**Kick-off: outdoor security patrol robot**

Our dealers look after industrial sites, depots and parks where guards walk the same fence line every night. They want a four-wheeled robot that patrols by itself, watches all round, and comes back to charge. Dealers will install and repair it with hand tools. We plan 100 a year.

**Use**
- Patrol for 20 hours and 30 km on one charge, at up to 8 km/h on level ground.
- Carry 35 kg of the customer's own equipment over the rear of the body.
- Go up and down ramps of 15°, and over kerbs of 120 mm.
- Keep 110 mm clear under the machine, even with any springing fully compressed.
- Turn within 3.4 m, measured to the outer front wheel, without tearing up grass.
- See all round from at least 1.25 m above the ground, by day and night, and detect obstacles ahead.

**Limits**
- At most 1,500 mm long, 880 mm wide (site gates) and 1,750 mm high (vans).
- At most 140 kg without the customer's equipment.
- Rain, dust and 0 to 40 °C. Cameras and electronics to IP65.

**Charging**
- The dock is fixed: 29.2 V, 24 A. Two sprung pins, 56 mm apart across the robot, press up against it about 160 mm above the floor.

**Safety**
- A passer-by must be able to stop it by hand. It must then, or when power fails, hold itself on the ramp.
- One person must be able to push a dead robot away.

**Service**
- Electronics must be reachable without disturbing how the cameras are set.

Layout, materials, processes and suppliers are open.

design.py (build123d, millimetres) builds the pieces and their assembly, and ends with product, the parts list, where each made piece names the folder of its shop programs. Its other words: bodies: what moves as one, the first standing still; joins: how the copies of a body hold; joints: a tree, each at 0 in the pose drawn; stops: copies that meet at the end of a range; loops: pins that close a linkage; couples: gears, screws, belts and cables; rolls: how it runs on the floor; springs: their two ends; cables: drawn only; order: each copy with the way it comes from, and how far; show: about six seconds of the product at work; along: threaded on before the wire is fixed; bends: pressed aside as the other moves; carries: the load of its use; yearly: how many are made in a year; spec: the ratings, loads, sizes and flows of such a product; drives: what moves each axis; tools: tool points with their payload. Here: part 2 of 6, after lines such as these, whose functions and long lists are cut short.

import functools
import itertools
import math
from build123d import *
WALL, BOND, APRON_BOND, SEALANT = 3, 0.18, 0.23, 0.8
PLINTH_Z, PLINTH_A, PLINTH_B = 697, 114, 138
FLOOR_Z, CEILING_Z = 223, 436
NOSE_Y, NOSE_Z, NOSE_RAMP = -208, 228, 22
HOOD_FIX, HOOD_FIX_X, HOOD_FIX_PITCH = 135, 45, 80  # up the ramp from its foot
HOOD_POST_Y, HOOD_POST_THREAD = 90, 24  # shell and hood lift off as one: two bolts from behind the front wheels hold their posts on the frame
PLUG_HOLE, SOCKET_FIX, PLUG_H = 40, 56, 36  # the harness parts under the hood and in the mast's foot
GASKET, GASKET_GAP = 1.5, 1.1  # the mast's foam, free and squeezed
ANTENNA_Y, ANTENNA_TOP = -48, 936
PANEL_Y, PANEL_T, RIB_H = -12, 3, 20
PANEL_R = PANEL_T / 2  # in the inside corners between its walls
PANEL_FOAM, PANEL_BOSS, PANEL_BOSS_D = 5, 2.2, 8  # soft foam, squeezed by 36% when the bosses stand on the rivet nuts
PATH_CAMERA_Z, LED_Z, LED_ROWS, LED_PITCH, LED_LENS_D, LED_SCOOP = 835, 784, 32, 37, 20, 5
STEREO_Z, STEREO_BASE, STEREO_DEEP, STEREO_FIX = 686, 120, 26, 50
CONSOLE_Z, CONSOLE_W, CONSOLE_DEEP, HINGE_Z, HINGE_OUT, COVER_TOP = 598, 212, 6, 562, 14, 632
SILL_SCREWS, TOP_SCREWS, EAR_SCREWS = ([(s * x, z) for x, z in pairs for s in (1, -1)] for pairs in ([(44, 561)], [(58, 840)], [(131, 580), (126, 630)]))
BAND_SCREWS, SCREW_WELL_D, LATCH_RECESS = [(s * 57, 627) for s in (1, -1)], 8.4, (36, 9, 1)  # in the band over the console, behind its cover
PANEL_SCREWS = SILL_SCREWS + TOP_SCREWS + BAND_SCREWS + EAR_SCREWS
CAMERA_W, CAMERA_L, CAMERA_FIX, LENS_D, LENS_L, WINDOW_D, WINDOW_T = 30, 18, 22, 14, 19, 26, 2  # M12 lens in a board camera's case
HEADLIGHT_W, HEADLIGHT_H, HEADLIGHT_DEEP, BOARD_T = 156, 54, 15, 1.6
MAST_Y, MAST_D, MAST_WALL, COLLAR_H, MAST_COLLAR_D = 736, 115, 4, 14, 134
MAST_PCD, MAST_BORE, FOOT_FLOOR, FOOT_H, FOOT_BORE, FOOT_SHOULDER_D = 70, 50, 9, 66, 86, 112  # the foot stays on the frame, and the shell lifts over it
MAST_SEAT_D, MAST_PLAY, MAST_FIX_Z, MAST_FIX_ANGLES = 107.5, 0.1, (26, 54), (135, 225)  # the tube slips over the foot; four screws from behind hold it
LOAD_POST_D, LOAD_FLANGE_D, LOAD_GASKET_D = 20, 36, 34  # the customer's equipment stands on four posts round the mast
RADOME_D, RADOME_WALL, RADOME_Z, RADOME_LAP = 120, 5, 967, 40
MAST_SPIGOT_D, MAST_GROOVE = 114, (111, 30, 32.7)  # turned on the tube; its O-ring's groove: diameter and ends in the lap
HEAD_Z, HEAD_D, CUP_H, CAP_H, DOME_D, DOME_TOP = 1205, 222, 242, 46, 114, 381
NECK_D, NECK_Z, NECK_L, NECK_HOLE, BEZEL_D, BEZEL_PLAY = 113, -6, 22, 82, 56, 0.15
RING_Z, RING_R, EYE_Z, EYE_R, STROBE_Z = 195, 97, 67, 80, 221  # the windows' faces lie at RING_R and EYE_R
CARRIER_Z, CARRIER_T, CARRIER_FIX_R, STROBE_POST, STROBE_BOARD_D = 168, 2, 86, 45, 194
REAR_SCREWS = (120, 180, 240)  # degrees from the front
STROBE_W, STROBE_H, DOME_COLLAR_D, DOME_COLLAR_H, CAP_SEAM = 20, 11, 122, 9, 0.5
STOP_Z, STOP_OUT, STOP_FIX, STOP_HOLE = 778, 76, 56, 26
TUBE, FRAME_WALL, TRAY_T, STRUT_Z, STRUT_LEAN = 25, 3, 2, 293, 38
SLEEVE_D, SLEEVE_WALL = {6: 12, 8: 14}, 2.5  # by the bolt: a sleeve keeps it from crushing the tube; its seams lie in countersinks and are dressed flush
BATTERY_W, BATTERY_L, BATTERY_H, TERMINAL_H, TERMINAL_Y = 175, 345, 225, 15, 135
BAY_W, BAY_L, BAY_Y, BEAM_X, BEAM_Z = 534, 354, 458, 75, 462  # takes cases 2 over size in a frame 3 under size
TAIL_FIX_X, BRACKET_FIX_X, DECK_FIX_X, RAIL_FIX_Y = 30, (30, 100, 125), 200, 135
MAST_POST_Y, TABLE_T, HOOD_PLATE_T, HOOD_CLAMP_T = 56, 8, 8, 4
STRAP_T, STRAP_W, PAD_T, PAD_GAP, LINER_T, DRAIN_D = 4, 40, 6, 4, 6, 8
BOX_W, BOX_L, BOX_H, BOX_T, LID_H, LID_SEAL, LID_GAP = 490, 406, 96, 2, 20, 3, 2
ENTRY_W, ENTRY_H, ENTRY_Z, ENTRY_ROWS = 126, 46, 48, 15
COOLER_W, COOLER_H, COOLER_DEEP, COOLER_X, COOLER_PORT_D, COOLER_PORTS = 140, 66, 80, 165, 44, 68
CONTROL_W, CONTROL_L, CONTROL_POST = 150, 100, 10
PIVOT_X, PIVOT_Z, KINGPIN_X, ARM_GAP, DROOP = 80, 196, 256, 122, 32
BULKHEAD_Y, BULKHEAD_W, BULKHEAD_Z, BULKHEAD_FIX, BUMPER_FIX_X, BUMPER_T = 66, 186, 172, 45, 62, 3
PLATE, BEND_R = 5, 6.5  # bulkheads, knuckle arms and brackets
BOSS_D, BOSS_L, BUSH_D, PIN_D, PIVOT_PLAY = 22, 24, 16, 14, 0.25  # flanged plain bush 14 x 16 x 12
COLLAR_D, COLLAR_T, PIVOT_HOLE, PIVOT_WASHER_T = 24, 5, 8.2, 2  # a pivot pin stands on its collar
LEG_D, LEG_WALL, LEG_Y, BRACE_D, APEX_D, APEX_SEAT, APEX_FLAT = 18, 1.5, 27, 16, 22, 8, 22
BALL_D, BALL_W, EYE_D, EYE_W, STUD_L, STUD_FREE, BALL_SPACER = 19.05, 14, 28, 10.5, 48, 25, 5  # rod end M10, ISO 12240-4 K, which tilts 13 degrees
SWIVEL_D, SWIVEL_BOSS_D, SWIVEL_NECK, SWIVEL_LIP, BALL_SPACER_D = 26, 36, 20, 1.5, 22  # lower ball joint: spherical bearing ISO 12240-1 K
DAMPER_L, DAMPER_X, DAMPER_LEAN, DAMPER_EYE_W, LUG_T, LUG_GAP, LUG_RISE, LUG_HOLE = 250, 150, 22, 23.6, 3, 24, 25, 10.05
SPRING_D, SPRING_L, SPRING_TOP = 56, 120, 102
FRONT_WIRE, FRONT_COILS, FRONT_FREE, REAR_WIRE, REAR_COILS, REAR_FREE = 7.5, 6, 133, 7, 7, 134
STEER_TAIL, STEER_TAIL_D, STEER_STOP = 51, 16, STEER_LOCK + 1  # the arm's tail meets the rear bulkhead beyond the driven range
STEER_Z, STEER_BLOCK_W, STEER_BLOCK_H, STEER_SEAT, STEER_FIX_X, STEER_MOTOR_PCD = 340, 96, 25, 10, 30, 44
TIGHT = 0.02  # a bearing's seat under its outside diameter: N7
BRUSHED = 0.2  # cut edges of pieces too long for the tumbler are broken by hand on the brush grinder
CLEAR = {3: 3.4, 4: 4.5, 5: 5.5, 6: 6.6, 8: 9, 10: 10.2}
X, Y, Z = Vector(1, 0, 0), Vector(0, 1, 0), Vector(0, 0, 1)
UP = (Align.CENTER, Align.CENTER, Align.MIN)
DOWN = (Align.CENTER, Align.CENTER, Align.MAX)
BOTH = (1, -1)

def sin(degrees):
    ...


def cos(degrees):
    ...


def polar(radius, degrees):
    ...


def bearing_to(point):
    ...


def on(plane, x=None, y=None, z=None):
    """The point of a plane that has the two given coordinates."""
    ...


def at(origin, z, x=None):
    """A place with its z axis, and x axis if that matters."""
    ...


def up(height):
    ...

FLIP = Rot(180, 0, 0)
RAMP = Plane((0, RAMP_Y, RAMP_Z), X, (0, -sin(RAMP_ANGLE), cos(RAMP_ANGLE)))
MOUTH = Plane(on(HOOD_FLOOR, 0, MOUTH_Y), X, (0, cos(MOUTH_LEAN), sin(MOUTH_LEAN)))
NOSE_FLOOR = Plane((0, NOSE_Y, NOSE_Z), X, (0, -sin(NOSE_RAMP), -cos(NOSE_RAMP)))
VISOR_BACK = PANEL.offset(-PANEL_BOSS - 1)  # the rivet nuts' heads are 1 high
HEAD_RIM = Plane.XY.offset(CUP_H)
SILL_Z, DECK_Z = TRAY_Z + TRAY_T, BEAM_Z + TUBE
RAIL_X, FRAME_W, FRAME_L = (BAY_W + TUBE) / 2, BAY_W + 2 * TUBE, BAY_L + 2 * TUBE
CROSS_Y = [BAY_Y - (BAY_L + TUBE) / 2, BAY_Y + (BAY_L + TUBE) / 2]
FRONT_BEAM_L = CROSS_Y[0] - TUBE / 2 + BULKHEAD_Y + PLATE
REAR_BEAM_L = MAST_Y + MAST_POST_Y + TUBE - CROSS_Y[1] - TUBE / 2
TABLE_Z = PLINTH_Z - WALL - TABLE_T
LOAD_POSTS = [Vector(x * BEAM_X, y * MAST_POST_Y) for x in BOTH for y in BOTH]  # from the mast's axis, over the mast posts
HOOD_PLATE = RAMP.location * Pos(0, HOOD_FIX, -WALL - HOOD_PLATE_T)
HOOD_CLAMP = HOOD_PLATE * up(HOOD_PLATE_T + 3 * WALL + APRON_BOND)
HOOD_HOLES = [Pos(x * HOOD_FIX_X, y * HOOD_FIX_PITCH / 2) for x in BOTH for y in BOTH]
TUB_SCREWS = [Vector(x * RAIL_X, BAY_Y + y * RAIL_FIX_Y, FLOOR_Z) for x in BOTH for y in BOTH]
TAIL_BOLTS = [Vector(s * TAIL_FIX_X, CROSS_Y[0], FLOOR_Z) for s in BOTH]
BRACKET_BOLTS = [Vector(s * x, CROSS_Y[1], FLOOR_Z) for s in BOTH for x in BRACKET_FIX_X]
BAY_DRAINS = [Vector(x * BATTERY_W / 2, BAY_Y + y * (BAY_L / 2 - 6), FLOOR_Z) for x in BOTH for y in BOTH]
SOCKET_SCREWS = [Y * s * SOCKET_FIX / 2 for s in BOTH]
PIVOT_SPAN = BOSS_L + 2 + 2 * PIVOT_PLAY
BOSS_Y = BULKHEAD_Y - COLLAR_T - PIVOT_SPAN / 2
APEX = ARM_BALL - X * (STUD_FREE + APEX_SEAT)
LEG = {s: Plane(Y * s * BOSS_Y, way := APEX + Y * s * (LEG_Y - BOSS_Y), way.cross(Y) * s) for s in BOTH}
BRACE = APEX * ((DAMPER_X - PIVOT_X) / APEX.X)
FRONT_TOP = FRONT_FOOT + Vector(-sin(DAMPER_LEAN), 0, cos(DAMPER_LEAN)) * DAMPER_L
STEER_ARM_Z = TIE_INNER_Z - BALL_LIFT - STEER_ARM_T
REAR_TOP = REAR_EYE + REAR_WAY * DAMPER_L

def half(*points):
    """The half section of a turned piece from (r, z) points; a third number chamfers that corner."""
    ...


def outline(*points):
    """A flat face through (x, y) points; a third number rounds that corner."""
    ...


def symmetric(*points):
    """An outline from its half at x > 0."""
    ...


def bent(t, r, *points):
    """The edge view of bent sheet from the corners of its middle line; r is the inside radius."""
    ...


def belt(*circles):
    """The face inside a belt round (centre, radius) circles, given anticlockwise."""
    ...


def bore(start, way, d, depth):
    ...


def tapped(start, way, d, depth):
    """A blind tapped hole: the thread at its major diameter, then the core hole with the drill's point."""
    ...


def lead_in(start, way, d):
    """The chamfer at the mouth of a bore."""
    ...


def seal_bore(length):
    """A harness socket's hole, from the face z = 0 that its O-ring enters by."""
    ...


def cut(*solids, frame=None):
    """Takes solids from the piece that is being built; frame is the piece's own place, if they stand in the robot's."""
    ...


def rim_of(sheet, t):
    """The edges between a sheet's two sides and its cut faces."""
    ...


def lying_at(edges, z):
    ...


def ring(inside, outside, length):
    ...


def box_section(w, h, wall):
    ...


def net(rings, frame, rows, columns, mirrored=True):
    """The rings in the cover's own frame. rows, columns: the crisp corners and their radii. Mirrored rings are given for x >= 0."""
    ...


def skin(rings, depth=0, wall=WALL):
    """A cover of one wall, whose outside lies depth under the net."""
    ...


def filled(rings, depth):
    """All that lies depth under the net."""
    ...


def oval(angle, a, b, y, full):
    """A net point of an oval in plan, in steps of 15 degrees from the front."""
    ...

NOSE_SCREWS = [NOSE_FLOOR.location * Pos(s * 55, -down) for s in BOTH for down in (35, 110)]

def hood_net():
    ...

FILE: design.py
def make_antenna_cap():
    with BuildPart() as cap:
        with BuildSketch(Plane.XY.offset(-32)):
            RectangleRounded(138, 124, 40)
        with BuildSketch():
            RectangleRounded(86, 80, 22)
        loft()
        fillet(cap.edges().group_by(Axis.Z)[-1], 8)
        with BuildSketch(Plane.XY.offset(-32)):
            RectangleRounded(118, 106, 32)
        with BuildSketch(Plane.XY.offset(-2.5)):
            RectangleRounded(72, 68, 16)
        loft(mode=Mode.SUBTRACT)
        cut(MOUTH.location * filled(hood_net(), -BOND), frame=Pos(0, ANTENNA_Y, ANTENNA_TOP))
    return cap.part


# Sensor panel: built in its plane, with y the height above the floor
LEDS = [Vector((column - 1.5) * LED_PITCH, LED_Z + row * LED_ROWS / 2) for row in BOTH for column in range(4)]
LED_FLOOR = -2
STEREO_FACE, PATH_FACE = -STEREO_DEEP - LENS_L + 2, -LENS_L  # where the cameras' cases begin
PATH_FIX, CAMERA_PLATE_T = 44, 3
KEY_X, GAUGE_X, DISPLAY_X = 25, 68, -45
PATH_WINDOW, GAUGE, DISPLAY = (88, 22), (26, 30), (84, 30)
MAGNET_AT = Vector(0, COVER_TOP - 7, HINGE_OUT - 5)


def pocket(mouth, floor, front, back, more=0):
    """A tapered shape between two outlines, each grown by more."""
    wires = [(up(z) * symmetric(*points)).outer_wire() for points, z in ((mouth, front), (floor, back))]
    return Solid.make_loft([wire.offset_2d(more, Kind.INTERSECTION) if more else wire for wire in wires], ruled=True)


def panel_slab(t):
    with BuildPart() as slab:
        extrude(up(PANEL_T - t) * symmetric((180, 540), (180, 880)), 60, dir=-Z)
    return slab.part


def panel_ridge(foot, crest, high, t):
    """A hollow rib on the slab, rounded at its foot on the front and under its crest on the back."""
    with BuildPart() as ridge:
        add(panel_slab(t))
        add(pocket(foot, crest, PANEL_T - t, high - t, -0.85 * t))
        fillet(lying_at(ridge.edges(), high - t) if t else ridge.faces().filter_by(Plane.XY).sort_by(Axis.Z)[1].inner_wires().edges(), PANEL_R)
    return ridge.part


def panel_relief(t):
    """All that lies t or more behind the panel's face."""
    rib, side, face = CONSOLE_W / 2 + 0.5, 0.85 * t, PANEL_T - t
    frame = [(82, 863), (104, 735), (rib + 11, 640), (rib + 11, 555), (rib, 555), (rib, 640), (94, 735), (74, 852)]
    narrower = [(x + 0.6 * dx, z + 0.6 * dz) for (x, z), dx, dz in zip(frame, (-1, -1, -1, -1, 1, 1, 1, 1), (-1, 0, 0, 1, 1, 0, 0, 1))]
    pockets = [  # mouth, floor and its level: headlight, stereo pair, console
        ([(80, 750, 7), (71, 818, 7)], [(75, 754, 6), (68, 814, 6)], LED_FLOOR),
        ([(101, 639.5, 4), (93, 708.5, 4)], [(89, 661, 4), (85, 706.5, 4)], -STEREO_DEEP),
        ([(97, 575, 3), (97, 617.5, 3)], [(95, 577, 3), (95, 616.5, 3)], -CONSOLE_DEEP),
    ]
    with BuildPart() as sunk:
        add(panel_slab(t))
        for mouth, floor, level in pockets:
            cut(pocket(mouth, floor, face, level - t, side))
            fillet(lying_at(sunk.edges(), level - t), PANEL_R + t)
        if t:
            fillet(sunk.faces().sort_by(Axis.Z)[-1].inner_wires().edges(), PANEL_R)
    with BuildPart() as relief:
        add(panel_ridge(frame, narrower, RIB_H, t))
        add(panel_ridge([(106, 710), (101, 742)], [(105, 712), (103, 722)], RIB_H - 4, t))  # brow over the stereo pair
        add(panel_ridge([(rib + 8, COVER_TOP - 13), (rib + 8, COVER_TOP + 6)], [(rib + 7, COVER_TOP - 12.5), (rib + 7, COVER_TOP + 5.5)], MAGNET_AT.Z, t))
        cut(panel_slab(t) - sunk.part)
        cut(bore(MAGNET_AT, -Z, 6.2 + t, 3 + t * 0.6))
        with BuildSketch(Plane.XY.offset(face)), Locations(*((x, z - 4) for x, z in BAND_SCREWS)):  # the screws' wells are open below
            SlotCenterToCenter(8, SCREW_WELL_D + 1.3 * t, rotation=90)
        extrude(amount=MAGNET_AT.Z - PANEL_T, taper=-1.5, mode=Mode.SUBTRACT)
        with Locations(*((s * STEREO_BASE / 2, STEREO_Z, -STEREO_DEEP - t) for s in BOTH)):
            Cone(WINDOW_D / 2 + 5.5 - side, WINDOW_D / 2 + 3 - side / 2, 6 - side * 0.8, align=UP)
    return relief.part


def panel_outline():
    return symmetric((152, 553.5, 6), (85, 864.5, 12))


def led_outline(length, more):
    with BuildSketch() as rim:
        if length:
            SlotCenterToCenter(length, LED_LENS_D + 2 * more)
        else:
            Circle(LED_LENS_D / 2 + more)
    return rim.sketch


@functools.cache
def sensor_panel_blank():
    """The moulding without its openings."""
    posts = [(LED_PITCH, LED_Z, LED_FLOOR - PANEL_T, -HEADLIGHT_DEEP), (STEREO_FIX / 2, STEREO_Z, -STEREO_DEEP - PANEL_T, STEREO_FACE + CAMERA_PLATE_T), (PATH_FIX / 2, PATH_CAMERA_Z, 0, PATH_FACE + CAMERA_PLATE_T)]
    with BuildPart() as panel:
        add(panel_relief(0))
        cut(panel_relief(PANEL_T))
        extrude(panel_outline(), 60, both=True, mode=Mode.INTERSECT)
        for p in LEDS:  # a collar round each lens; the outer ones are drawn out to the side, round a scoop
            scoop = LED_SCOOP * (abs(p.X) > LED_PITCH)
            place = Pos(p.X + math.copysign(scoop / 2, p.X), p.Y, LED_FLOOR)
            extrude(place * led_outline(scoop, 3), 2.5, taper=22)
            if scoop:
                extrude(place * up(2.5) * led_outline(scoop, 0.5), -2, taper=10, mode=Mode.SUBTRACT)
        with BuildSketch(Plane.XY.offset(MAGNET_AT.Z)):
            with Locations((0, MAGNET_AT.Y + 1)):
                RectangleRounded(*LATCH_RECESS[:2], 2)
                Rectangle(10, LATCH_RECESS[1], mode=Mode.SUBTRACT)
        extrude(amount=-LATCH_RECESS[2], taper=5, mode=Mode.SUBTRACT)
        with Locations((0, PATH_CAMERA_Z, PANEL_T)):
            Box(PATH_WINDOW[0] + 0.6, PATH_WINDOW[1] + 0.6, WINDOW_T, align=DOWN, mode=Mode.SUBTRACT)
        with Locations(*((x, z, -PANEL_BOSS) for x, z in PANEL_SCREWS)):
            Cone(PANEL_BOSS_D / 2, PANEL_BOSS_D / 2 + 0.1, PANEL_BOSS, align=UP)
        for x, z, root, tip in posts:
            with Locations(*((s * x, z, tip) for s in BOTH)):
                Cone(3, 3.3, root - tip, align=UP)
                Cone(1.15, 1, root - tip, align=UP, mode=Mode.SUBTRACT)
    return panel.part


def panel_openings():
    with BuildPart() as openings:
        with Locations(*(p + Z * (LED_FLOOR + 2.5) for p in LEDS)):
            Cone(LED_LENS_D / 2 + 0.1, LED_LENS_D / 2 + 0.2, PANEL_T + 2.5, align=DOWN)
        with Locations(*((s * STEREO_BASE / 2, STEREO_Z, 6 - STEREO_DEEP) for s in BOTH)):
            Cylinder(WINDOW_D / 2 + 0.15, WINDOW_T + 0.5, align=DOWN)
            Cylinder(10, 6, align=DOWN)
        with Locations((0, 0, PANEL_T)):
            with Locations((0, PATH_CAMERA_Z)):
                Cylinder(LENS_D / 2 + 2, PANEL_T, align=DOWN)
            with Locations(*PANEL_SCREWS):
                Cylinder(CLEAR[4] / 2, PANEL_T + PANEL_BOSS, align=DOWN)
        add(bore((KEY_X, CONSOLE_Z, -CONSOLE_DEEP), -Z, 19.2, PANEL_T))
        for x, (w, h) in ((GAUGE_X, GAUGE), (DISPLAY_X, DISPLAY)):
            with Locations((x, CONSOLE_Z, -CONSOLE_DEEP)):
                Box(w + 0.4, h + 0.4, PANEL_T, align=DOWN)
    return openings.part


HINGE_PIN_X, HINGE_HOLE = CONSOLE_W / 2 + 11.5, 3.1


def make_sensor_panel():
    with BuildPart() as panel:
        add(sensor_panel_blank())
        cut(panel_openings(), bore((-HINGE_PIN_X, HINGE_Z, HINGE_OUT), X, HINGE_HOLE, 2 * HINGE_PIN_X))
    return panel.part


def make_path_window():
    with BuildPart() as window:
        with BuildSketch():
            RectangleRounded(*PATH_WINDOW, 1)
        extrude(amount=WINDOW_T)
    return window.part


def make_console_cover():
    """About its hinge; y up and z toward the front."""
    top, w = COVER_TOP - HINGE_Z, CONSOLE_W / 2
    with BuildPart() as cover:
        extrude(up(-5) * symmetric((w, 0), (w, top)), 7)
        add(bore(-X * w, X, 10, 2 * w))
        add(pocket([(w - 1, 5), (w - 1, top - 1)], [(w - 22, 17), (w - 26, top - 27)], 2, 13))
        cut(pocket([(62, 12, 3), (40, 45, 4)], [(40, 18, 2), (32, 38, 3)], 13.5, 1))  # finger recess
        add(pocket([(36, 33), (33, 41)], [(36, 34), (34, 42)], 0, 11))  # grip
        cut(*(bore((x, z - HINGE_Z, -6), Z, 9, 12) for x, z in SILL_SCREWS))  # the driver's way to the panel's lowest screws
        cut(*(bore(X * s * w, -X * s, 3.3, 10) for s in BOTH), bore(MAGNET_AT - Vector(0, HINGE_Z, HINGE_OUT), Z, 6.2, 3))
    return cover.part


def camera_plate(w, cameras, fix):
    with BuildPart() as plate:
        with BuildSketch():
            RectangleRounded(w, CAMERA_W + 2, 4)
            with Locations(*((x, 0) for x in cameras)):
                Circle(LENS_D / 2 + 0.25, mode=Mode.SUBTRACT)
                with GridLocations(0, CAMERA_FIX, 1, 2):
                    Circle(CLEAR[3] / 2, mode=Mode.SUBTRACT)
            with GridLocations(fix, 0, 2, 1):
                Circle(CLEAR[3] / 2, mode=Mode.SUBTRACT)
        extrude(amount=CAMERA_PLATE_T)
    return plate.part


def make_stereo_bar():
    return camera_plate(STEREO_BASE + CAMERA_W, [s * STEREO_BASE / 2 for s in BOTH], STEREO_FIX)


def make_path_camera_plate():
    return camera_plate(PATH_FIX + 12, [0], PATH_FIX)


HEADLIGHT_PLUG = X * (HEADLIGHT_W / 2 - 4)  # two solder holes for its lead


def make_headlight_board():
    with BuildPart() as board:
        with BuildSketch():
            RectangleRounded(HEADLIGHT_W, HEADLIGHT_H, 3)
            with GridLocations(2 * LED_PITCH, 0, 2, 1):
                Circle(1.6, mode=Mode.SUBTRACT)
        extrude(amount=BOARD_T)
    return board.part


SINK_L, SINK_BASE, SINK_FINS, SINK_FIN_H, SINK_FIN_T = 138, 3, 6, 18, 2


def heat_sink_section():
    """An extruded comb; the screws stand between its middle fins."""
    pitch, points = (HEADLIGHT_H - SINK_FIN_T) / (SINK_FINS - 1), []
    for k in range(SINK_FINS):
        x = (k - (SINK_FINS - 1) / 2) * pitch
        points += [(x + dx * SINK_FIN_T / 2, y) for dx, y in ((-1, SINK_BASE), (-1, SINK_BASE + SINK_FIN_H), (1, SINK_BASE + SINK_FIN_H), (1, SINK_BASE))]
    return [(points[0][0], 0), *points[1:-1], (points[-1][0], 0)]


def make_heat_sink():
    with BuildPart() as sink:
        extrude(outline(*heat_sink_section()), SINK_L / 2, both=True)
        cut(*(bore(Z * s * LED_PITCH, Y, CLEAR[3], SINK_BASE) for s in BOTH))
    return sink.part


# Mast and head
def outward(degrees, radius, height):
    """A place on the mast or head that faces out, at so many degrees from the front; its y is up."""
    way = polar(1, degrees - 90)
    return at(way * radius + Z * height, way, Z.cross(way))


MAST_L = RADOME_Z + RADOME_LAP - PLINTH_Z - GASKET_GAP
STOP = outward(180, STOP_OUT, STOP_Z - PLINTH_Z)
STOP_HOLES = [outward(180, MAST_D / 2, STOP_Z - PLINTH_Z - 12 + s * STOP_FIX * 0.65) for s in BOTH]
RADOME_SCREWS = [outward(a, RADOME_D / 2, RADOME_Z + RADOME_LAP / 2 - PLINTH_Z) for a in REAR_SCREWS]
MAST_FIXINGS = [outward(a, MAST_D / 2, z) for a in MAST_FIX_ANGLES for z in MAST_FIX_Z]
FOOT_SLOT_W, FOOT_SLOT_DEEP, FOOT_SLOT_Z = 6, 3.5, STOP_HOLES[1].position.Z - 1  # passes the tip of the stop housing's lower screw, and so clocks the mast


def make_mast_foot():
    r, shoulder = (MAST_SEAT_D - MAST_PLAY) / 2, FOOT_SHOULDER_D / 2
    with BuildPart() as foot:
        outside = [(shoulder, -WALL, 0.5), (shoulder, GASKET_GAP), (r, GASKET_GAP), (r, FOOT_H, 1)]
        revolve(half((MAST_BORE / 2, -WALL, 1), *outside, (FOOT_BORE / 2, FOOT_H, 1), (FOOT_BORE / 2, FOOT_FLOOR), (MAST_BORE / 2, FOOT_FLOOR, 1)), Axis.Z)
        with Locations((0, 0, FOOT_FLOOR)), PolarLocations(MAST_PCD / 2, 6):
            Hole(CLEAR[8] / 2)
        cut(Rot(0, 0, 90) * keyway(r, FOOT_H, FOOT_SLOT_W, 2 * (FOOT_H - FOOT_SLOT_Z) + FOOT_SLOT_W, FOOT_SLOT_DEEP))
        cut(*(p * bore((0, 0, 0), -Z, 6, 20) for p in MAST_FIXINGS))
    return foot.part


def make_load_post():
    """Stands on the mast's table, and presses its gasket onto the shell. The equipment's screw replaces the short one through it."""
    r, foot, flange = CLEAR[8] / 2, LOAD_POST_D / 2, LOAD_FLANGE_D / 2
    with BuildPart() as post:
        revolve(half((r, -WALL), (foot, -WALL, 0.5), (foot, GASKET_GAP), (flange, GASKET_GAP, 0.5), (flange, FOOT_FLOOR, 1), (r, FOOT_FLOOR, 0.5)), Axis.Z)
    return post.part


def make_mast_collar():
    """Bonded round the tube's end; it presses the gasket onto the shell."""
    inside = MAST_D / 2 + BOND
    with BuildPart() as collar:
        revolve(half((inside, GASKET_GAP), (MAST_COLLAR_D / 2, GASKET_GAP), (MAST_COLLAR_D / 2, 3), (MAST_D / 2 + 3, COLLAR_H), (inside, COLLAR_H, 0.5)), Axis.Z)
    return collar.part


def make_mast_tube():
    r, inside, spigot, lap = MAST_D / 2, MAST_D / 2 - MAST_WALL, MAST_SPIGOT_D / 2, MAST_L - RADOME_LAP
    groove = [(radius, lap + MAST_GROOVE[k]) for radius, k in ((spigot, 1), (MAST_GROOVE[0] / 2, 1), (MAST_GROOVE[0] / 2, 2), (spigot, 2))]
    with BuildPart() as tube:
        seat = [(inside, FOOT_H + 1), (MAST_SEAT_D / 2, FOOT_H + 1), (MAST_SEAT_D / 2, 0, 0.5)]
        revolve(half(*seat, (r, 0), (r, lap - 1), (spigot, lap - 1), *groove, (spigot, MAST_L, 1), (inside, MAST_L)), Axis.Z)
        holes = [STOP * bore(-Z * (STOP_OUT - MAST_D / 2), -Z, STOP_HOLE, 6), *(p * bore(Z, -Z, 4, 8) for p in STOP_HOLES + RADOME_SCREWS)]
        cut(*holes, *(p * bore(Z, -Z, CLEAR[6], 8) for p in MAST_FIXINGS), frame=up(GASKET_GAP))
    return tube.part


RADOME_L = HEAD_Z - 2 - RADOME_Z


def make_radome():
    """The upper mast, of plastic for the wireless antenna inside it: a socket for the mast tube, and a cone for the head."""
    r, inside, socket, neck = RADOME_D / 2, RADOME_D / 2 - RADOME_WALL, MAST_SPIGOT_D / 2 + 0.1, NECK_D / 2 + 0.5
    cone = [(r - 0.45, RADOME_L), (neck, RADOME_L - 4), (neck, RADOME_L - RADOME_LAP), (inside, RADOME_L - RADOME_LAP)]
    with BuildPart() as tube:
        revolve(half((socket, 0, 0.8), (r, 0), (r, RADOME_L), *cone, (inside, RADOME_LAP), (socket, RADOME_LAP)), Axis.Z)
        cut(*(p * bore(Z, -Z, CLEAR[4], 5) for p in RADOME_SCREWS), frame=up(RADOME_Z - PLINTH_Z))
    return tube.part


STOP_SEAT = 6  # from the mast to the heads of the housing's screws


def make_stop_housing():
    high = STOP_Z - PLINTH_Z
    with BuildPart() as saddle:  # wraps the mast, wider toward its foot
        Cylinder(MAST_D / 2 + WALL, high + 38, align=UP)
        extrude(Plane.YZ * outline((26, COLLAR_H + 1), (STOP_OUT, COLLAR_H + 1), (STOP_OUT, high + 34), (51, high + 34)), MAST_D, both=True, mode=Mode.INTERSECT)
    with BuildPart() as housing:
        extrude(Plane.YZ * outline((36, COLLAR_H + 5), (STOP_OUT, COLLAR_H + 5, 4), (STOP_OUT, high + 34, 5), (50, high + 38)), 27, both=True)
        add(saddle.part)
        Cylinder(MAST_D / 2, 200, align=UP, mode=Mode.SUBTRACT)
        cut(STOP * bore(Z, -Z, 16.2, 5), STOP * bore(-Z * WALL, -Z, STOP_HOLE + 2, 30))
        cut(*(p * bore(-Z, Z, CLEAR[4], 30) for p in STOP_HOLES), *(p * bore(Z * STOP_SEAT, Z, 9, 30) for p in STOP_HOLES))
        cut(*(p * bore(-Z * 2, Z, 12, 12) for p in MAST_FIXINGS))
    return housing.part


RING_EYES = [outward(30 + 60 * k, RING_R, RING_Z) for k in range(6)]
EYES = [*RING_EYES, outward(0, EYE_R, EYE_Z)]
EYE_BACK = -LENS_L - 5.5  # from a window's face to its camera's case
BEZELS = [*RING_EYES, EYES[-1] * Pos(0, 4)]
STROBES = [outward(15 + 30 * k, HEAD_D / 2 - 0.7, STROBE_Z) for k in range(12)]
CARRIER_POSTS = [polar(CARRIER_FIX_R, a - 90) for a in (60, 180, 300)]
ANTENNA_AT = Y * 32
CAP_SCREWS = [outward(a, HEAD_D / 2 + 0.1, CUP_H - 5) for a in REAR_SCREWS]
JOINT_D, JOINT_BORE, JOINT_H, JOINT_LAP, JOINT_GROOVE = 214.2, 204, 25.5, 15, (211, 2.3, 5.7)  # the groove: diameter and ends
CUP_HOLES = [([place * up(12) for place in BEZELS], BEZEL_D, 21), (STROBES, 8.2, 6), (CAP_SCREWS, CLEAR[3], 6), ([up(NECK_Z - NECK_L) * FLIP], NECK_HOLE, 5)]  # places, diameter, depth


@functools.cache
def cup_net():
    def bowl(z, less=0):
        return 84 + 0.318 * (z - 40) - 0.00114 * (z - 40) ** 2 - less, z

    lines, end = [], NECK_Z - NECK_L
    for angle in range(0, 181, 15):
        step = {105: 48, 120: 63, 135: 76}.get(angle, 43 if angle < 100 else 84)  # it rises to the rear
        upper = [(HEAD_D / 2, CUP_H), (108.7, RING_Z), (105.4, 147), (101.3, 112), bowl(step + 4)]
        lower = [bowl(step - 4, 5), bowl(step / 2, 4), (65.5, 8), (NECK_D / 2, NECK_Z), (NECK_D / 2 - 1.2, end), (30, end)]
        lines.append([(*oval(angle, r, r, 0, 2), z) for r, z in upper + lower])
    return net(zip(*lines), HEAD_RIM, {4: 3, 5: 3, 8: 2, 9: 8}, {})


def make_head_cup():
    with BuildPart() as cup:
        add(skin(cup_net()))
        for places, d, depth in CUP_HOLES:
            cut(*(p * bore(Z * 8, -Z, d, depth + 8) for p in places), frame=HEAD_RIM.location)
    return cup.part


def bezel(k, back):
    """The funnel round the k-th camera's window, flush with the head's wall; back is the depth of its rim."""
    r, seat, middle = BEZEL_D / 2 - BEZEL_PLAY, WINDOW_D / 2 + 0.15, EYES[k].inverse() * BEZELS[k]
    with BuildPart() as funnel:
        revolve(middle * half((0, -4.5), (16, -4.5), (17.5, min(back, 0)), (r, back), (r, 25), (0, 25)), Axis(middle.position, Z))
        add(EYES[k].inverse() * HEAD_RIM.location * filled(cup_net(), 0), mode=Mode.INTERSECT)
        recess = Solid.revolve(half((0, -8), (10, -8), (10, -WINDOW_T), (seat, -WINDOW_T), (seat, 0), (15, 0), (40, 25), (0, 25)), 360, Axis.Z)
        cut(recess & middle * bore(-Z * 10, Z, 2 * r - 4, 40))
    return funnel.part


def make_surround_bezel():
    return bezel(0, 4)


def make_front_bezel():
    return bezel(-1, -4.5)


def make_carrier_bracket():
    """Bonded to the head's wall, on +x; it takes a heat-set insert M4."""
    with BuildPart() as bracket:
        extrude(half((CARRIER_FIX_R - 7, 0), (CARRIER_FIX_R - 7, -12), (98, -34), (110, -34), (110, 0)), 9, both=True)
        add(up(CUP_H - CARRIER_Z) * filled(cup_net(), WALL + BOND), mode=Mode.INTERSECT)
        cut(bore(X * CARRIER_FIX_R, -Z, 5, 9))
    return bracket.part


def head_cap_body(depth, skirt=0):
    """All that lies depth under the cap and its dome."""
    r, dome_r, collar, top = HEAD_D / 2, DOME_D / 2, DOME_COLLAR_D / 2, DOME_TOP - CUP_H
    section = symmetric((r + 1, -20), (r - 0.8, 16, 24), (96, 33, 40), (collar, CAP_H - 1, 2), (collar - 0.5, CAP_H + DOME_COLLAR_H, 3.5), (dome_r + 0.5, CAP_H + DOME_COLLAR_H + 4, 2), (dome_r - 3, top, dome_r - 1))
    with BuildPart() as body:
        with BuildSketch(Plane.XZ):
            add(Face(section.outer_wire().offset_2d(-depth)) if depth else section)
            with Locations((0, -skirt)):
                Rectangle(HEAD_D, DOME_TOP, align=(Align.MIN, Align.MIN), mode=Mode.INTERSECT)
        revolve(axis=Axis.Z)
    return body.part


def make_head_cap():
    with BuildPart() as cap:
        add(head_cap_body(0, -CAP_SEAM))
        cut(head_cap_body(WALL))
    return cap.part


def make_joint_ring():
    """Bonded into the cap, and screwed into the cup. Its O-ring seals against the cup's wall below the screws, so nothing lifts the cap."""
    r, (root, low, high) = JOINT_D / 2, JOINT_GROOVE
    with BuildPart() as strip:
        revolve(half((JOINT_BORE / 2, 0), (r, 0, 1), (r, low), (root / 2, low), (root / 2, high), (r, high), (r, JOINT_H), (JOINT_BORE / 2, JOINT_H)), Axis.Z)
        cut(*(p * bore((0, 0, 0), -Z, 3, HEAD_D / 4) for p in CAP_SCREWS), frame=up(CUP_H - JOINT_LAP))  # M3 right through; the screws are set in neutral silicone
    return strip.part


def make_camera_carrier():
    """A star of sheet: six tabs bent up for the surround cameras, and one down for the positioning camera."""
    t, tab = CARRIER_T, 28
    with BuildPart() as carrier:
        with BuildSketch():
            RegularPolygon(RING_R + EYE_BACK - 8, 6, major_radius=False, rotation=30)
            for post in CARRIER_POSTS:
                with Locations(Location(post * 0.8, bearing_to(post))):
                    SlotCenterToCenter(0.4 * CARRIER_FIX_R, 14)
            with Locations((0, -EYE_R - EYE_BACK + 8)):
                Rectangle(tab + 6, 60, align=(Align.CENTER, Align.MAX), mode=Mode.SUBTRACT)
            Circle(22, mode=Mode.SUBTRACT)
            with Locations(*CARRIER_POSTS, ANTENNA_AT):
                Circle(CLEAR[4] / 2, mode=Mode.SUBTRACT)
        extrude(amount=t)
        for eye in EYES:
            out, high = eye.position - Z * eye.position.Z, eye.position.Z - CARRIER_Z
            r = out.length + EYE_BACK + t / 2
            extrude(Rot(0, 0, bearing_to(out)) * (Plane.XZ * bent(t, t, (r - 12, t / 2), (r, t / 2), (r, high + math.copysign(16, high)))), tab / 2, both=True)
            holes = [bore(Vector(0, y, EYE_BACK), Z, d, t) for y, d in ((0, LENS_D + 0.5), (CAMERA_FIX / 2, CLEAR[3]), (-CAMERA_FIX / 2, CLEAR[3]))]
            cut(*(eye * h for h in holes), frame=up(CARRIER_Z))
    return carrier.part


STROBE_BOARD_BORE, STROBE_PLUG = 124, Y * 70


def make_strobe_board():
    with BuildPart() as board:
        add(ring(STROBE_BOARD_BORE, STROBE_BOARD_D, BOARD_T))
        with Locations(*CARRIER_POSTS):
            Hole(2.15)
    return board.part


# Frame: each tube lies along its own z, with y up
def frame_tube(length, holes=()):
    with BuildPart() as tube:
        extrude(box_section(TUBE, TUBE, FRAME_WALL), length)
        if holes:
            cut(*(bore((0, TUBE / 2, z), -Y, SLEEVE_D[d] + 0.2, TUBE) for z, d in holes))
    return tube.part


def sleeve(d, length):
    return ring(SLEEVE_D[d] - 2 * SLEEVE_WALL, SLEEVE_D[d], length)


def make_rail_sleeve():
    return sleeve(6, TUBE)


def make_beam_sleeve():
    return sleeve(8, TUBE)


def make_tapped_sleeve():
    """Takes an M8 screw of the electronics box."""
    return ring(8, SLEEVE_D[8], TUBE)


SILL = WALL + TRAY_T + TUBE  # from the tub's underside to the top of the lower tubes


def make_floor_sleeve():
    """Goes through the tub, so that skid plate and pivot brackets are bolted to metal."""
    return sleeve(8, SILL)


def cross_member(*bolts):
    return frame_tube(FRAME_W, [(FRAME_W / 2 + s * x, 8) for s in BOTH for x in bolts])


def make_front_sill():
    return cross_member(TAIL_FIX_X)


def make_rear_sill():
    return cross_member(*BRACKET_FIX_X)


def make_top_member():
    return cross_member(DECK_FIX_X)


def make_side_rail():
    return frame_tube(BAY_L, [(BAY_L / 2 + k * RAIL_FIX_Y, 6) for k in (-1, 0, 1)])


def make_bay_post():
    return frame_tube(BEAM_Z - SILL_Z - TUBE)


STRUT_L = (BEAM_Z - STRUT_Z) / cos(STRUT_LEAN)


def make_strut():
    """From the face of a bay post up to a beam; y points away from the post."""
    with BuildPart() as strut:
        extrude(up(-TUBE) * box_section(TUBE, TUBE, FRAME_WALL), STRUT_L + 2 * TUBE)
        split(bisect_by=Plane((0, 0, 0), z_dir=(0, cos(STRUT_LEAN), sin(STRUT_LEAN))))
        split(bisect_by=Plane(Z * STRUT_L, z_dir=(0, sin(STRUT_LEAN), -cos(STRUT_LEAN))))
    return strut.part


def make_front_beam():
    return frame_tube(FRONT_BEAM_L, [(BULKHEAD_Y + PLATE + y, 8) for y in (-BULKHEAD_FIX, BULKHEAD_FIX, HOOD_POST_Y)])


def make_rear_beam():
    return frame_tube(REAR_BEAM_L)


def make_mast_post():
    return frame_tube(TABLE_Z - DECK_Z)


HOOD_POST_L = on(Plane(HOOD_PLATE), 0, HOOD_POST_Y).Z - DECK_Z


def make_hood_post():
    with BuildPart() as post:
        Box(TUBE, TUBE, HOOD_POST_L + TUBE, align=UP)
        split(bisect_by=Plane(Z * HOOD_POST_L, z_dir=-RAMP.z_dir))
        cut(tapped((0, 0, 0), Z, 8, HOOD_POST_THREAD))
    return post.part


def make_hood_plate():
    with BuildPart() as plate:
        with BuildSketch():
            RectangleRounded(2 * BEAM_X + 42, HOOD_FIX_PITCH + 28, 14)
            with Locations(*HOOD_HOLES):
                Circle(3, mode=Mode.SUBTRACT)
            with Locations(*SOCKET_SCREWS):
                Circle(2, mode=Mode.SUBTRACT)
        extrude(amount=HOOD_PLATE_T)
        cut(seal_bore(HOOD_PLATE_T))
    return plate.part


EAR_X, EAR_TOP, CLAMP_L = (114, 140), 642, 120


def make_hood_clamp():
    """Spreads the hood's four screws over its floor. Its two ears stand behind the visor, and tie that and the sensor panel to the frame."""
    t, floor = HOOD_CLAMP_T, Plane(HOOD_CLAMP)
    ear = VISOR_BACK.origin.Y + WALL + t / 2
    knee, tip = (floor.to_local_coords(p) for p in (on(floor.offset(t / 2), 0, ear), Vector(0, ear, EAR_TOP)))
    with BuildPart() as plate:
        with BuildSketch():
            add(symmetric((EAR_X[1], -CLAMP_L / 2), (EAR_X[1], 20 - CLAMP_L / 2, 10), (90, CLAMP_L / 2, 20)))
            Circle(PLUG_HOLE / 2, mode=Mode.SUBTRACT)
            with Locations(*HOOD_HOLES):
                Circle(CLEAR[6] / 2, mode=Mode.SUBTRACT)
        extrude(amount=t)
        for s in BOTH:
            extrude(Plane.YZ.offset(s * sum(EAR_X) / 2) * bent(t, 5, (-CLAMP_L / 2, t / 2), (knee.Y, knee.Z), (tip.Y, tip.Z)), (EAR_X[1] - EAR_X[0]) / 2, both=True)
        cut(*(VISOR_BACK.location * bore((x, z, -WALL), -Z, 6, t) for x, z in EAR_SCREWS), frame=HOOD_CLAMP)
    return plate.part


def make_mast_table():
    with BuildPart() as table:
        with BuildSketch():
            RectangleRounded(2 * BEAM_X + 36, 2 * MAST_POST_Y + 36, 10)
            with Locations(*LOAD_POSTS):
                Circle(4, mode=Mode.SUBTRACT)
            with PolarLocations(MAST_PCD / 2, 6):
                Circle(4, mode=Mode.SUBTRACT)
            with Locations(*SOCKET_SCREWS):
                Circle(2, mode=Mode.SUBTRACT)
        extrude(amount=TABLE_T)
        cut(seal_bore(TABLE_T))
    return table.part

def make_battery_tray():
    with BuildPart() as tray:
        with BuildSketch():
            RectangleRounded(FRAME_W - 6, FRAME_L - 6, 8)
            for points, d in ((TUB_SCREWS, CLEAR[6]), (TAIL_BOLTS + BRACKET_BOLTS, SLEEVE_D[8] + 0.6), (BAY_DRAINS, DRAIN_D)):
                with Locations(*((p.X, p.Y - BAY_Y) for p in points)):
                    Circle(d / 2, mode=Mode.SUBTRACT)
        extrude(amount=TRAY_T)
    return tray.part


def make_frame_lug():
    """Holds a rear damper's upper eye; about the middle of the upper rear cross member, x rearward."""
    eye, r = Vector(REAR_TOP.Y - CROSS_Y[1], REAR_TOP.Z - BEAM_Z - TUBE / 2), TUBE / 2
    with BuildPart() as lug:
        extrude(belt((eye, 12), ((r + 6, r - 8), 6), ((-r + 6, -r - 4), 5)), LUG_T)
        with Locations((-r, r)):
            Box(2 * TUBE, 2 * TUBE, LUG_T, align=UP, mode=Mode.SUBTRACT)
        with Locations(eye):
            Hole(LUG_HOLE / 2)
    return lug.part


STRAP_Z, PAD_L = SILL_Z + BATTERY_H + PAD_GAP, BAY_W - 70


def make_battery_strap():
    """A channel that presses a foam pad onto the batteries; its ends are cranked up to the side rails."""
    low, high, rise, side = STRAP_T / 2, DECK_Z - STRAP_Z + STRAP_T / 2, BAY_W / 2 - 10, STRAP_W / 2 + 5 + STRAP_T / 2
    with BuildPart() as strap:
        extrude(Plane.XZ * bent(STRAP_T, 5, (-FRAME_W / 2, high), (-rise, high), (-rise, low), (rise, low), (rise, high), (FRAME_W / 2, high)), STRAP_W / 2, both=True)
        extrude(Plane.YZ * bent(STRAP_T, 5, (-side, 26), (-side, low), (side, low), (side, 26)), PAD_L / 2, both=True)
        with GridLocations(2 * RAIL_X, 0, 2, 1):
            Hole(CLEAR[6] / 2)
    return strap.part


# Units in the electronics box: x and y of the middle, then length along x, width and height
UNITS = {
    "Navigation computer": (-158, 340, 160, 110, 46),
    "Video recorder": (-158, 462, 160, 110, 40),
    "Radio router": (-168, 578, 140, 90, 32),
    "Traction controller": (158, 586, 160, 96, 44),
    "Battery charger": (160, 431, 150, 80, 45),
    "Main contactor": (198, 504, 80, 56, 50),
    "Return bar": (104, 504, 100, 30, 16),
    "Fuse block": (0, 436, 84, 165, 24),
    "Power relay": (-36, 560, 46, 72, 43),
    "Blocking diode": (12, 560, 40, 72, 22),
    "LED driver": (0, 313, 60, 70, 26),
}
# The power units have terminals on top, each under its boot: x, y and diameter
STUD, SCREW = 16, 8
UNIT_TERMINALS = {
    "Battery charger": [(-45, 20, STUD), (-15, 20, STUD), (15, 20, STUD), (-15, -25, SCREW)],  # in, minus, out, remote
    "Main contactor": [(-14, -10, STUD), (14, -10, STUD), (0, 18, SCREW)],  # in, out, coil
    "Return bar": [(x, 0, STUD) for x in (-26, 0, 26)],
    "Fuse block": [(s * 32, 17 * k - 55, SCREW) for s in (-1, 1) for k in range(6)] + [(x, 56, STUD) for x in (-28, 0, 28)],  # 12 V ways, 24 V ways; 12 V, minus, 24 V
    "Power relay": [(0, 12, STUD), (0, -12, STUD), (-16, 0, SCREW)],  # in, out, coil
    "Blocking diode": [(0, 12, SCREW), (0, -12, SCREW)],  # in, out
    "LED driver": [(x, 8, SCREW) for x in (-18, 0, 18)],  # out, in, enable
}
UNIT_FLANGE, UNIT_FOOT, FUSE_COVER = 14, 4, (46, 104, 15)  # each unit is screwed down from above, into two rivet nuts in the floor
CONTROL_AT = Vector(158, 334)
DECK_BOLTS = [Vector(s * DECK_FIX_X, y) for s in BOTH for y in CROSS_Y]
CONTROL_HOLES = [Vector(x * (CONTROL_W / 2 - 5), y * (CONTROL_L / 2 - 5)) for x in BOTH for y in BOTH]


def unit_holes(name):
    """In a flange at each end of a power unit, and in a recess in each long side of the others."""
    _, _, length, width, _ = UNITS[name]
    if name not in UNIT_TERMINALS:
        return [Vector(s * (length / 2 - 25), s * (width - UNIT_FLANGE) / 2) for s in BOTH]
    along, across = (max(length, width) - UNIT_FLANGE) / 2, (min(length, width) / 2 - 8) * (min(length, width) >= 80)
    return [(Vector(along, across) if length > width else Vector(across, along)) * s for s in BOTH]


UNIT_SCREWS = [Vector(*UNITS[name][:2]) + p for name in UNITS for p in unit_holes(name)]


BOX = Pos(0, BAY_Y, DECK_Z)
ENTRIES = [BOX * at((0, s * BOX_L / 2, ENTRY_Z), Y * s, -X * s) for s in (-1, 1)]  # front, rear
SIREN, SIREN_SCREWS = BOX * at((130, -BOX_L / 2, 42), -Y, X), [Vector(s * 22, s * 18) for s in BOTH]
COOLERS = [BOX * at((s * COOLER_X, s * BOX_L / 2, 42), Y * s, -X * s) for s in (-1, 1)]  # at opposite corners
COOLER_SCREWS = [Vector(x * (COOLER_W / 2 - 7), y * (COOLER_H / 2 - 7)) for x in BOTH for y in BOTH]
COOLER_OPENINGS = [X * s * COOLER_PORTS / 2 for s in BOTH]
LID_NUTS = [BOX * at((x * 190, y * BOX_L / 2, BOX_H - 9), Y * y) for x in BOTH for y in BOTH]
LID = BOX * up(BOX_H + LID_GAP + BOX_T) * FLIP


def pan(w, length, high):
    """Sheet with four sides bent up; its corners are then welded shut."""
    t = BOX_T
    with BuildPart() as sheet:
        for plane, across, along, lap in ((Plane.XZ, w, length, t + 0.5), (Plane.YZ, length, w, 0)):
            middle = (across - t) / 2
            extrude(plane * bent(t, t, (-middle, high), (-middle, t / 2), (middle, t / 2), (middle, high)), along / 2 - 3 * t, both=True)
            for s in BOTH:
                extrude(plane * outline(*((s * middle + dx * t / 2, z) for dx, z in ((-1, 3 * t), (1, 3 * t), (1, high), (-1, high)))), along / 2 - lap, both=True)
        Box(w - 4 * t, length - 4 * t, t, align=UP)
    return sheet.part


def make_electronics_box():
    floor = [(DECK_BOLTS, CLEAR[8]), (UNIT_SCREWS, 6), ([CONTROL_AT + p for p in CONTROL_HOLES], CLEAR[3])]
    walls = [(LID_NUTS, 6), ([SIREN * Pos(p) for p in SIREN_SCREWS], CLEAR[4])]
    walls += [([cooler * Pos(p) for cooler in COOLERS for p in points], d) for points, d in ((COOLER_SCREWS, CLEAR[4]), (COOLER_OPENINGS, COOLER_PORT_D))]
    with BuildPart() as box:
        add(pan(BOX_W, BOX_L, BOX_H))
        cut(*(bore(p - Y * BAY_Y, Z, d, BOX_T) for points, d in floor for p in points))
        cut(*(p * bore((0, 0, 0), -Z, d, BOX_T) for places, d in walls for p in places), *(p * Solid.extrude(entry_outline(), -Z * BOX_T) for p in ENTRIES), frame=BOX)
    return box.part


def entry_outline(more=0):
    return symmetric(*((ENTRY_W / 2 + more, s * (ENTRY_H / 2 + more), 5 + more) for s in (-1, 1)))


def make_box_lid():
    with BuildPart() as lid:
        add(pan(BOX_W + 2 + 2 * BOX_T, BOX_L + 2 + 2 * BOX_T, LID_H))
        cut(*(p * bore(Z, Z, CLEAR[4], BOX_T) for p in LID_NUTS), frame=LID)
    return lid.part


# The controller board's plugs, along its edges
FRONT_PLUGS = ["sonar 1", "sonar 2", "sonar 3", "sonar 4", "monitor", "steering encoder", "key", "gauge"]
REAR_PLUGS = ["lamp panel", "computer", "traction", "brake", "contactor", "stop", "strobe", "siren"]
SIDE_PLUGS = ["power relay", "status lamp 1", "status lamp 2", "status lamp 3", "charger"]
PLUG_PITCH = 16
PLUGS = {name: Vector((k - 3.5) * PLUG_PITCH, s * (CONTROL_L / 2 - 7)) for s, names in ((-1, FRONT_PLUGS), (1, REAR_PLUGS)) for k, name in enumerate(names)}
PLUGS |= {"supply": Vector(8 - CONTROL_W / 2, 14), "steering motor": Vector(8 - CONTROL_W / 2, -14)}
PLUGS |= {name: Vector(CONTROL_W / 2 - 6, 12 * (k - 2)) for k, name in enumerate(SIDE_PLUGS)}


def make_controller_board():
    with BuildPart() as board:
        with BuildSketch():
            RectangleRounded(CONTROL_W, CONTROL_L, 3)
            with Locations(*CONTROL_HOLES):
                Circle(1.6, mode=Mode.SUBTRACT)
        extrude(amount=BOARD_T)
    return board.part


# Front subframe
STEER_SCREW_Z = STEER_Z + STEER_BLOCK_H / 2


def make_bulkhead():
    """The front one, in the robot's frame; the rear one is the same, turned round."""
    middle, tip, w = -BULKHEAD_Y - PLATE / 2, -BULKHEAD_FIX + 13, BULKHEAD_W / 2
    low, high, lock = BULKHEAD_Z + PLATE / 2, BEAM_Z - PLATE / 2, STEER_TAIL * sin(STEER_STOP) + STEER_TAIL_D / 2
    with BuildPart() as bulkhead:
        extrude(Plane.YZ * bent(PLATE, BEND_R, (tip, low), (middle, low), (middle, high), (tip, high)), w, both=True)
        for window in (symmetric((54, 212, 14), (54, STEER_ARM_Z - 12, 10), (lock, STEER_ARM_Z - 12, 6), (lock, STEER_ARM_Z + 30, 10)), symmetric((38, STEER_Z + 38, 12), (38, BEAM_Z + 10))):
            extrude(Plane.XZ * window, 80, mode=Mode.SUBTRACT)
        wall = [(PIVOT_X, PIVOT_Z, PIVOT_HOLE), (PIVOT_X, PIVOT_Z + ARM_GAP, PIVOT_HOLE), (FRONT_TOP.X, FRONT_TOP.Z, CLEAR[10]), (STEER_FIX_X, STEER_SCREW_Z, CLEAR[6])]
        cut(*(bore((s * x, -BULKHEAD_Y, z), -Y, d, PLATE) for s in BOTH for x, z, d in wall))
        cut(*(bore((s * x, -BULKHEAD_FIX, z), Z, CLEAR[8], PLATE) for s in BOTH for x, z in ((BEAM_X, BEAM_Z - PLATE), (BUMPER_FIX_X, BULKHEAD_Z))))
    return bulkhead.part


BUMPER_BOLTS = [Vector(x * BUMPER_FIX_X, y * BULKHEAD_FIX, BULKHEAD_Z) for x in BOTH for y in BOTH]
CONTACTS = [Vector(s * 28, 0, BULKHEAD_Z) for s in BOTH]


def make_skid_plate(edge_break=BRUSHED):
    """A skid plate whose edge guards the nose; its tail ties the bulkheads to the frame."""
    t = BUMPER_T
    ramp, flat, tail = NOSE_FLOOR.offset(t / 2), BULKHEAD_Z - t / 2, FLOOR_Z - t / 2
    edge, knee = on(ramp, 0, NOSE_Y - 3), on(ramp, x=0, z=flat)
    with BuildPart() as plate:
        extrude(Plane.YZ * bent(t, 4, (edge.Y, edge.Z), (knee.Y, flat), (80, flat), (CROSS_Y[0] - 32, tail), (CROSS_Y[0] + 18, tail)), 100, both=True)
        extrude(symmetric((100, NOSE_Y - 10), (100, NOSE_Y + 25), (80, knee.Y - 20), (80, 56), (58, 76), (58, CROSS_Y[0] + 30)), 300, mode=Mode.INTERSECT)
        if edge_break:
            chamfer(rim_of(plate.part, t), edge_break)
        cut(*(bore(p, -Z, CLEAR[8], t) for p in BUMPER_BOLTS + TAIL_BOLTS), *(bore(p, -Z, 30.5, t) for p in CONTACTS), *(p * bore((0, 0, 0), Z, CLEAR[5], t) for p in NOSE_SCREWS))
        cut(*(bore((0, s * 16, BULKHEAD_Z), -Z, CLEAR[5], t) for s in BOTH))
    return plate.part


CONTACT_BLOCK_T = 6
CONTACT_D, CONTACT_H, CONTACT_FLATS, CONTACT_SUNK = 24, 6, 21, 2.5  # a contact's head lies with two flats in the block, and so can't turn


def contact_head(play=0):
    with BuildSketch() as head:
        Circle(CONTACT_D / 2 + play)
        Rectangle(2 * CONTACT_D, CONTACT_FLATS + 2 * play, mode=Mode.INTERSECT)
    return head.sketch


def make_contact_block():
    with BuildPart() as block:
        with BuildSketch():
            RectangleRounded(94, 46, 8)
        extrude(amount=CONTACT_BLOCK_T)
        with Locations(*((p.X, 0) for p in CONTACTS)):
            Cylinder(15, BUMPER_T + 2 + CONTACT_SUNK, align=DOWN)
            Hole(4.2)
        for p in CONTACTS:
            extrude(Pos(p.X, 0, -BUMPER_T - 2) * contact_head(0.15), -CONTACT_SUNK, mode=Mode.SUBTRACT)
        with GridLocations(0, 32, 1, 2):
            Hole(CLEAR[5] / 2)
    return block.part


CONTACT_L, STUD_WASHER_T, STUD_NUT_H, RING_LUG_T, DISC_SPRING_T = 35, 1.6, 6.8, 2, 2  # the lug is clamped between two nuts, clear of the plastic
RING_LUG_END = Vector(0, 26, 4)


def make_charging_contact():
    with BuildPart() as contact:
        revolve(half((0, -CONTACT_H), (CONTACT_D / 2, -CONTACT_H, 2), (CONTACT_D / 2, 0), (4, 0), (4, CONTACT_L, 0.8), (0, CONTACT_L)), Axis.Z)
        extrude(contact_head(), CONTACT_L, both=True, mode=Mode.INTERSECT)
    return contact.part


# Wishbones
def make_pivot_boss():
    with BuildPart() as boss:
        revolve(half((BUSH_D / 2, 0, 0.5), (BOSS_D / 2, 0, 0.3), (BOSS_D / 2, BOSS_L, 0.3), (BUSH_D / 2, BOSS_L, 0.5)), Axis.Z)
    return boss.part


PIN_FLATS, PIN_THREAD = 22, 18


def make_pivot_pin():
    """Screwed down on its collar; the collars of two pins hold an arm between them."""
    r, tip = PIN_D / 2 - 0.025, COLLAR_T + PIVOT_SPAN - PIVOT_PLAY
    with BuildPart() as pin:
        revolve(half((0, 0), (COLLAR_D / 2, 0, 0.5), (COLLAR_D / 2, COLLAR_T), (r, COLLAR_T), (r, tip, 0.5), (0, tip)), Axis.Z)
        Box(PIN_FLATS, 2 * COLLAR_D, 2 * tip, mode=Mode.INTERSECT)  # spanner flats
        cut(tapped((0, 0, 0), Z, 8, PIN_THREAD))
    return pin.part


LEG_L = (APEX + Y * LEG_Y - LEG[1].origin).length
BRACE_L = 2 * (BOSS_Y + (LEG_Y - BOSS_Y) * BRACE.X / APEX.X)
APEX_L = 2 * LEG_Y + LEG_D + 6


def notched_tube(d, length, *crossing):
    """A tube along x that ends on the round members which cross it."""
    with BuildPart() as tube:
        add(at(X * 3, X) * ring(d - 2 * LEG_WALL, d, length - 6))
        cut(*crossing)
    return tube.part


def leg_notches():
    return [LEG[1].location.inverse() * bore(p - Y * 100, Y, d, 200) for p, d in ((Vector(), BOSS_D), (APEX, APEX_D))]


def brace_notches():
    return [BRACE_AT.inverse() * bore(leg.origin, leg.x_dir, LEG_D, LEG_L) for leg in LEG.values()]


BRACE_AT = at(BRACE - Y * BRACE_L / 2, LEG[1].z_dir, Y)


def make_wishbone_leg():
    return notched_tube(LEG_D, LEG_L, *leg_notches())


def make_wishbone_brace():
    return notched_tube(BRACE_D, BRACE_L, *brace_notches())


def make_lower_apex_bar():
    """Along x, with its seat facing +z."""
    with BuildPart() as bar:
        add(bore(-X * APEX_L / 2, X, APEX_D, APEX_L))
        with Locations((0, 0, APEX_SEAT)):
            Box(APEX_FLAT, APEX_D, APEX_D, align=UP, mode=Mode.SUBTRACT)
    return bar.part


def make_apex_bar():
    with BuildPart() as bar:
        add(make_lower_apex_bar())
        Hole(5)  # M10 for the rod end
    return bar.part


def make_swivel_housing():
    """About the lower ball, welded to the apex bar on +x. The wheel's load presses the bearing up against its lip."""
    with BuildPart() as housing:
        with BuildSketch(Plane.XY.offset(-EYE_W / 2)) as plan:
            Circle(SWIVEL_BOSS_D / 2)
            Rectangle(STUD_FREE, SWIVEL_NECK, align=(Align.MIN, Align.CENTER))
            fillet(plan.vertices().filter_by_position(Axis.X, 0, STUD_FREE - 1), 6)
            Circle(SWIVEL_D / 2 - SWIVEL_LIP, mode=Mode.SUBTRACT)
        extrude(amount=EYE_W + SWIVEL_LIP)
        cut(bore(-Z * EYE_W / 2, Z, SWIVEL_D - TIGHT, EYE_W), lead_in(-Z * EYE_W / 2, Z, SWIVEL_D - TIGHT))
    return housing.part


def damper_lug(tube_d, reach):
    """Stands on a round tube at its origin, with the damper's eye on +y."""
    with BuildPart() as lug:
        extrude(belt(((0, 0), tube_d / 2 + 6), ((0, reach), 11)), LUG_T)
        split(bisect_by=Plane(Y * 2, z_dir=Y))
        Hole(tube_d / 2)
        with Locations((0, reach)):
            Hole(LUG_HOLE / 2)
    return lug.part


def make_wishbone_lug():
    return damper_lug(BRACE_D, LUG_RISE)


EYE_SLEEVE_D, EYE_SLEEVE_BORE, EYE_SLEEVE_L = 16, 11, 2 * BULKHEAD_Y
DAMPER_SPACER_D, DAMPER_SPACER_L, SPACER_BORE = 18.5, BULKHEAD_Y - LUG_GAP / 2, EYE_SLEEVE_D + 0.2


def make_damper_spacer():
    """Slips over the eye sleeve and keeps the damper midway between the bulkheads."""
    with BuildPart() as spacer:
        revolve(half((SPACER_BORE / 2, 0), (DAMPER_SPACER_D / 2, 0, 0.3), (DAMPER_SPACER_D / 2, DAMPER_SPACER_L, 0.3), (SPACER_BORE / 2, DAMPER_SPACER_L)), Axis.Z)
    return spacer.part


def make_eye_sleeve():
    """Spans the bulkheads in one piece, clamped by its bolt; a front damper's upper eye turns on it."""
    with BuildPart() as part:
        revolve(half((EYE_SLEEVE_BORE / 2, 0), (EYE_SLEEVE_D / 2, 0, 0.3), (EYE_SLEEVE_D / 2, EYE_SLEEVE_L, 0.3), (EYE_SLEEVE_BORE / 2, EYE_SLEEVE_L)), Axis.Z)
    return part.part


def make_front_spring():
    return ring(SPRING_D - 2 * FRONT_WIRE, SPRING_D, SPRING_L)


def make_rear_spring():
    return ring(SPRING_D - 2 * REAR_WIRE, SPRING_D, SPRING_L)


# Knuckles and front hubs
SPINDLE_D = 16  # where it is welded into the knuckle
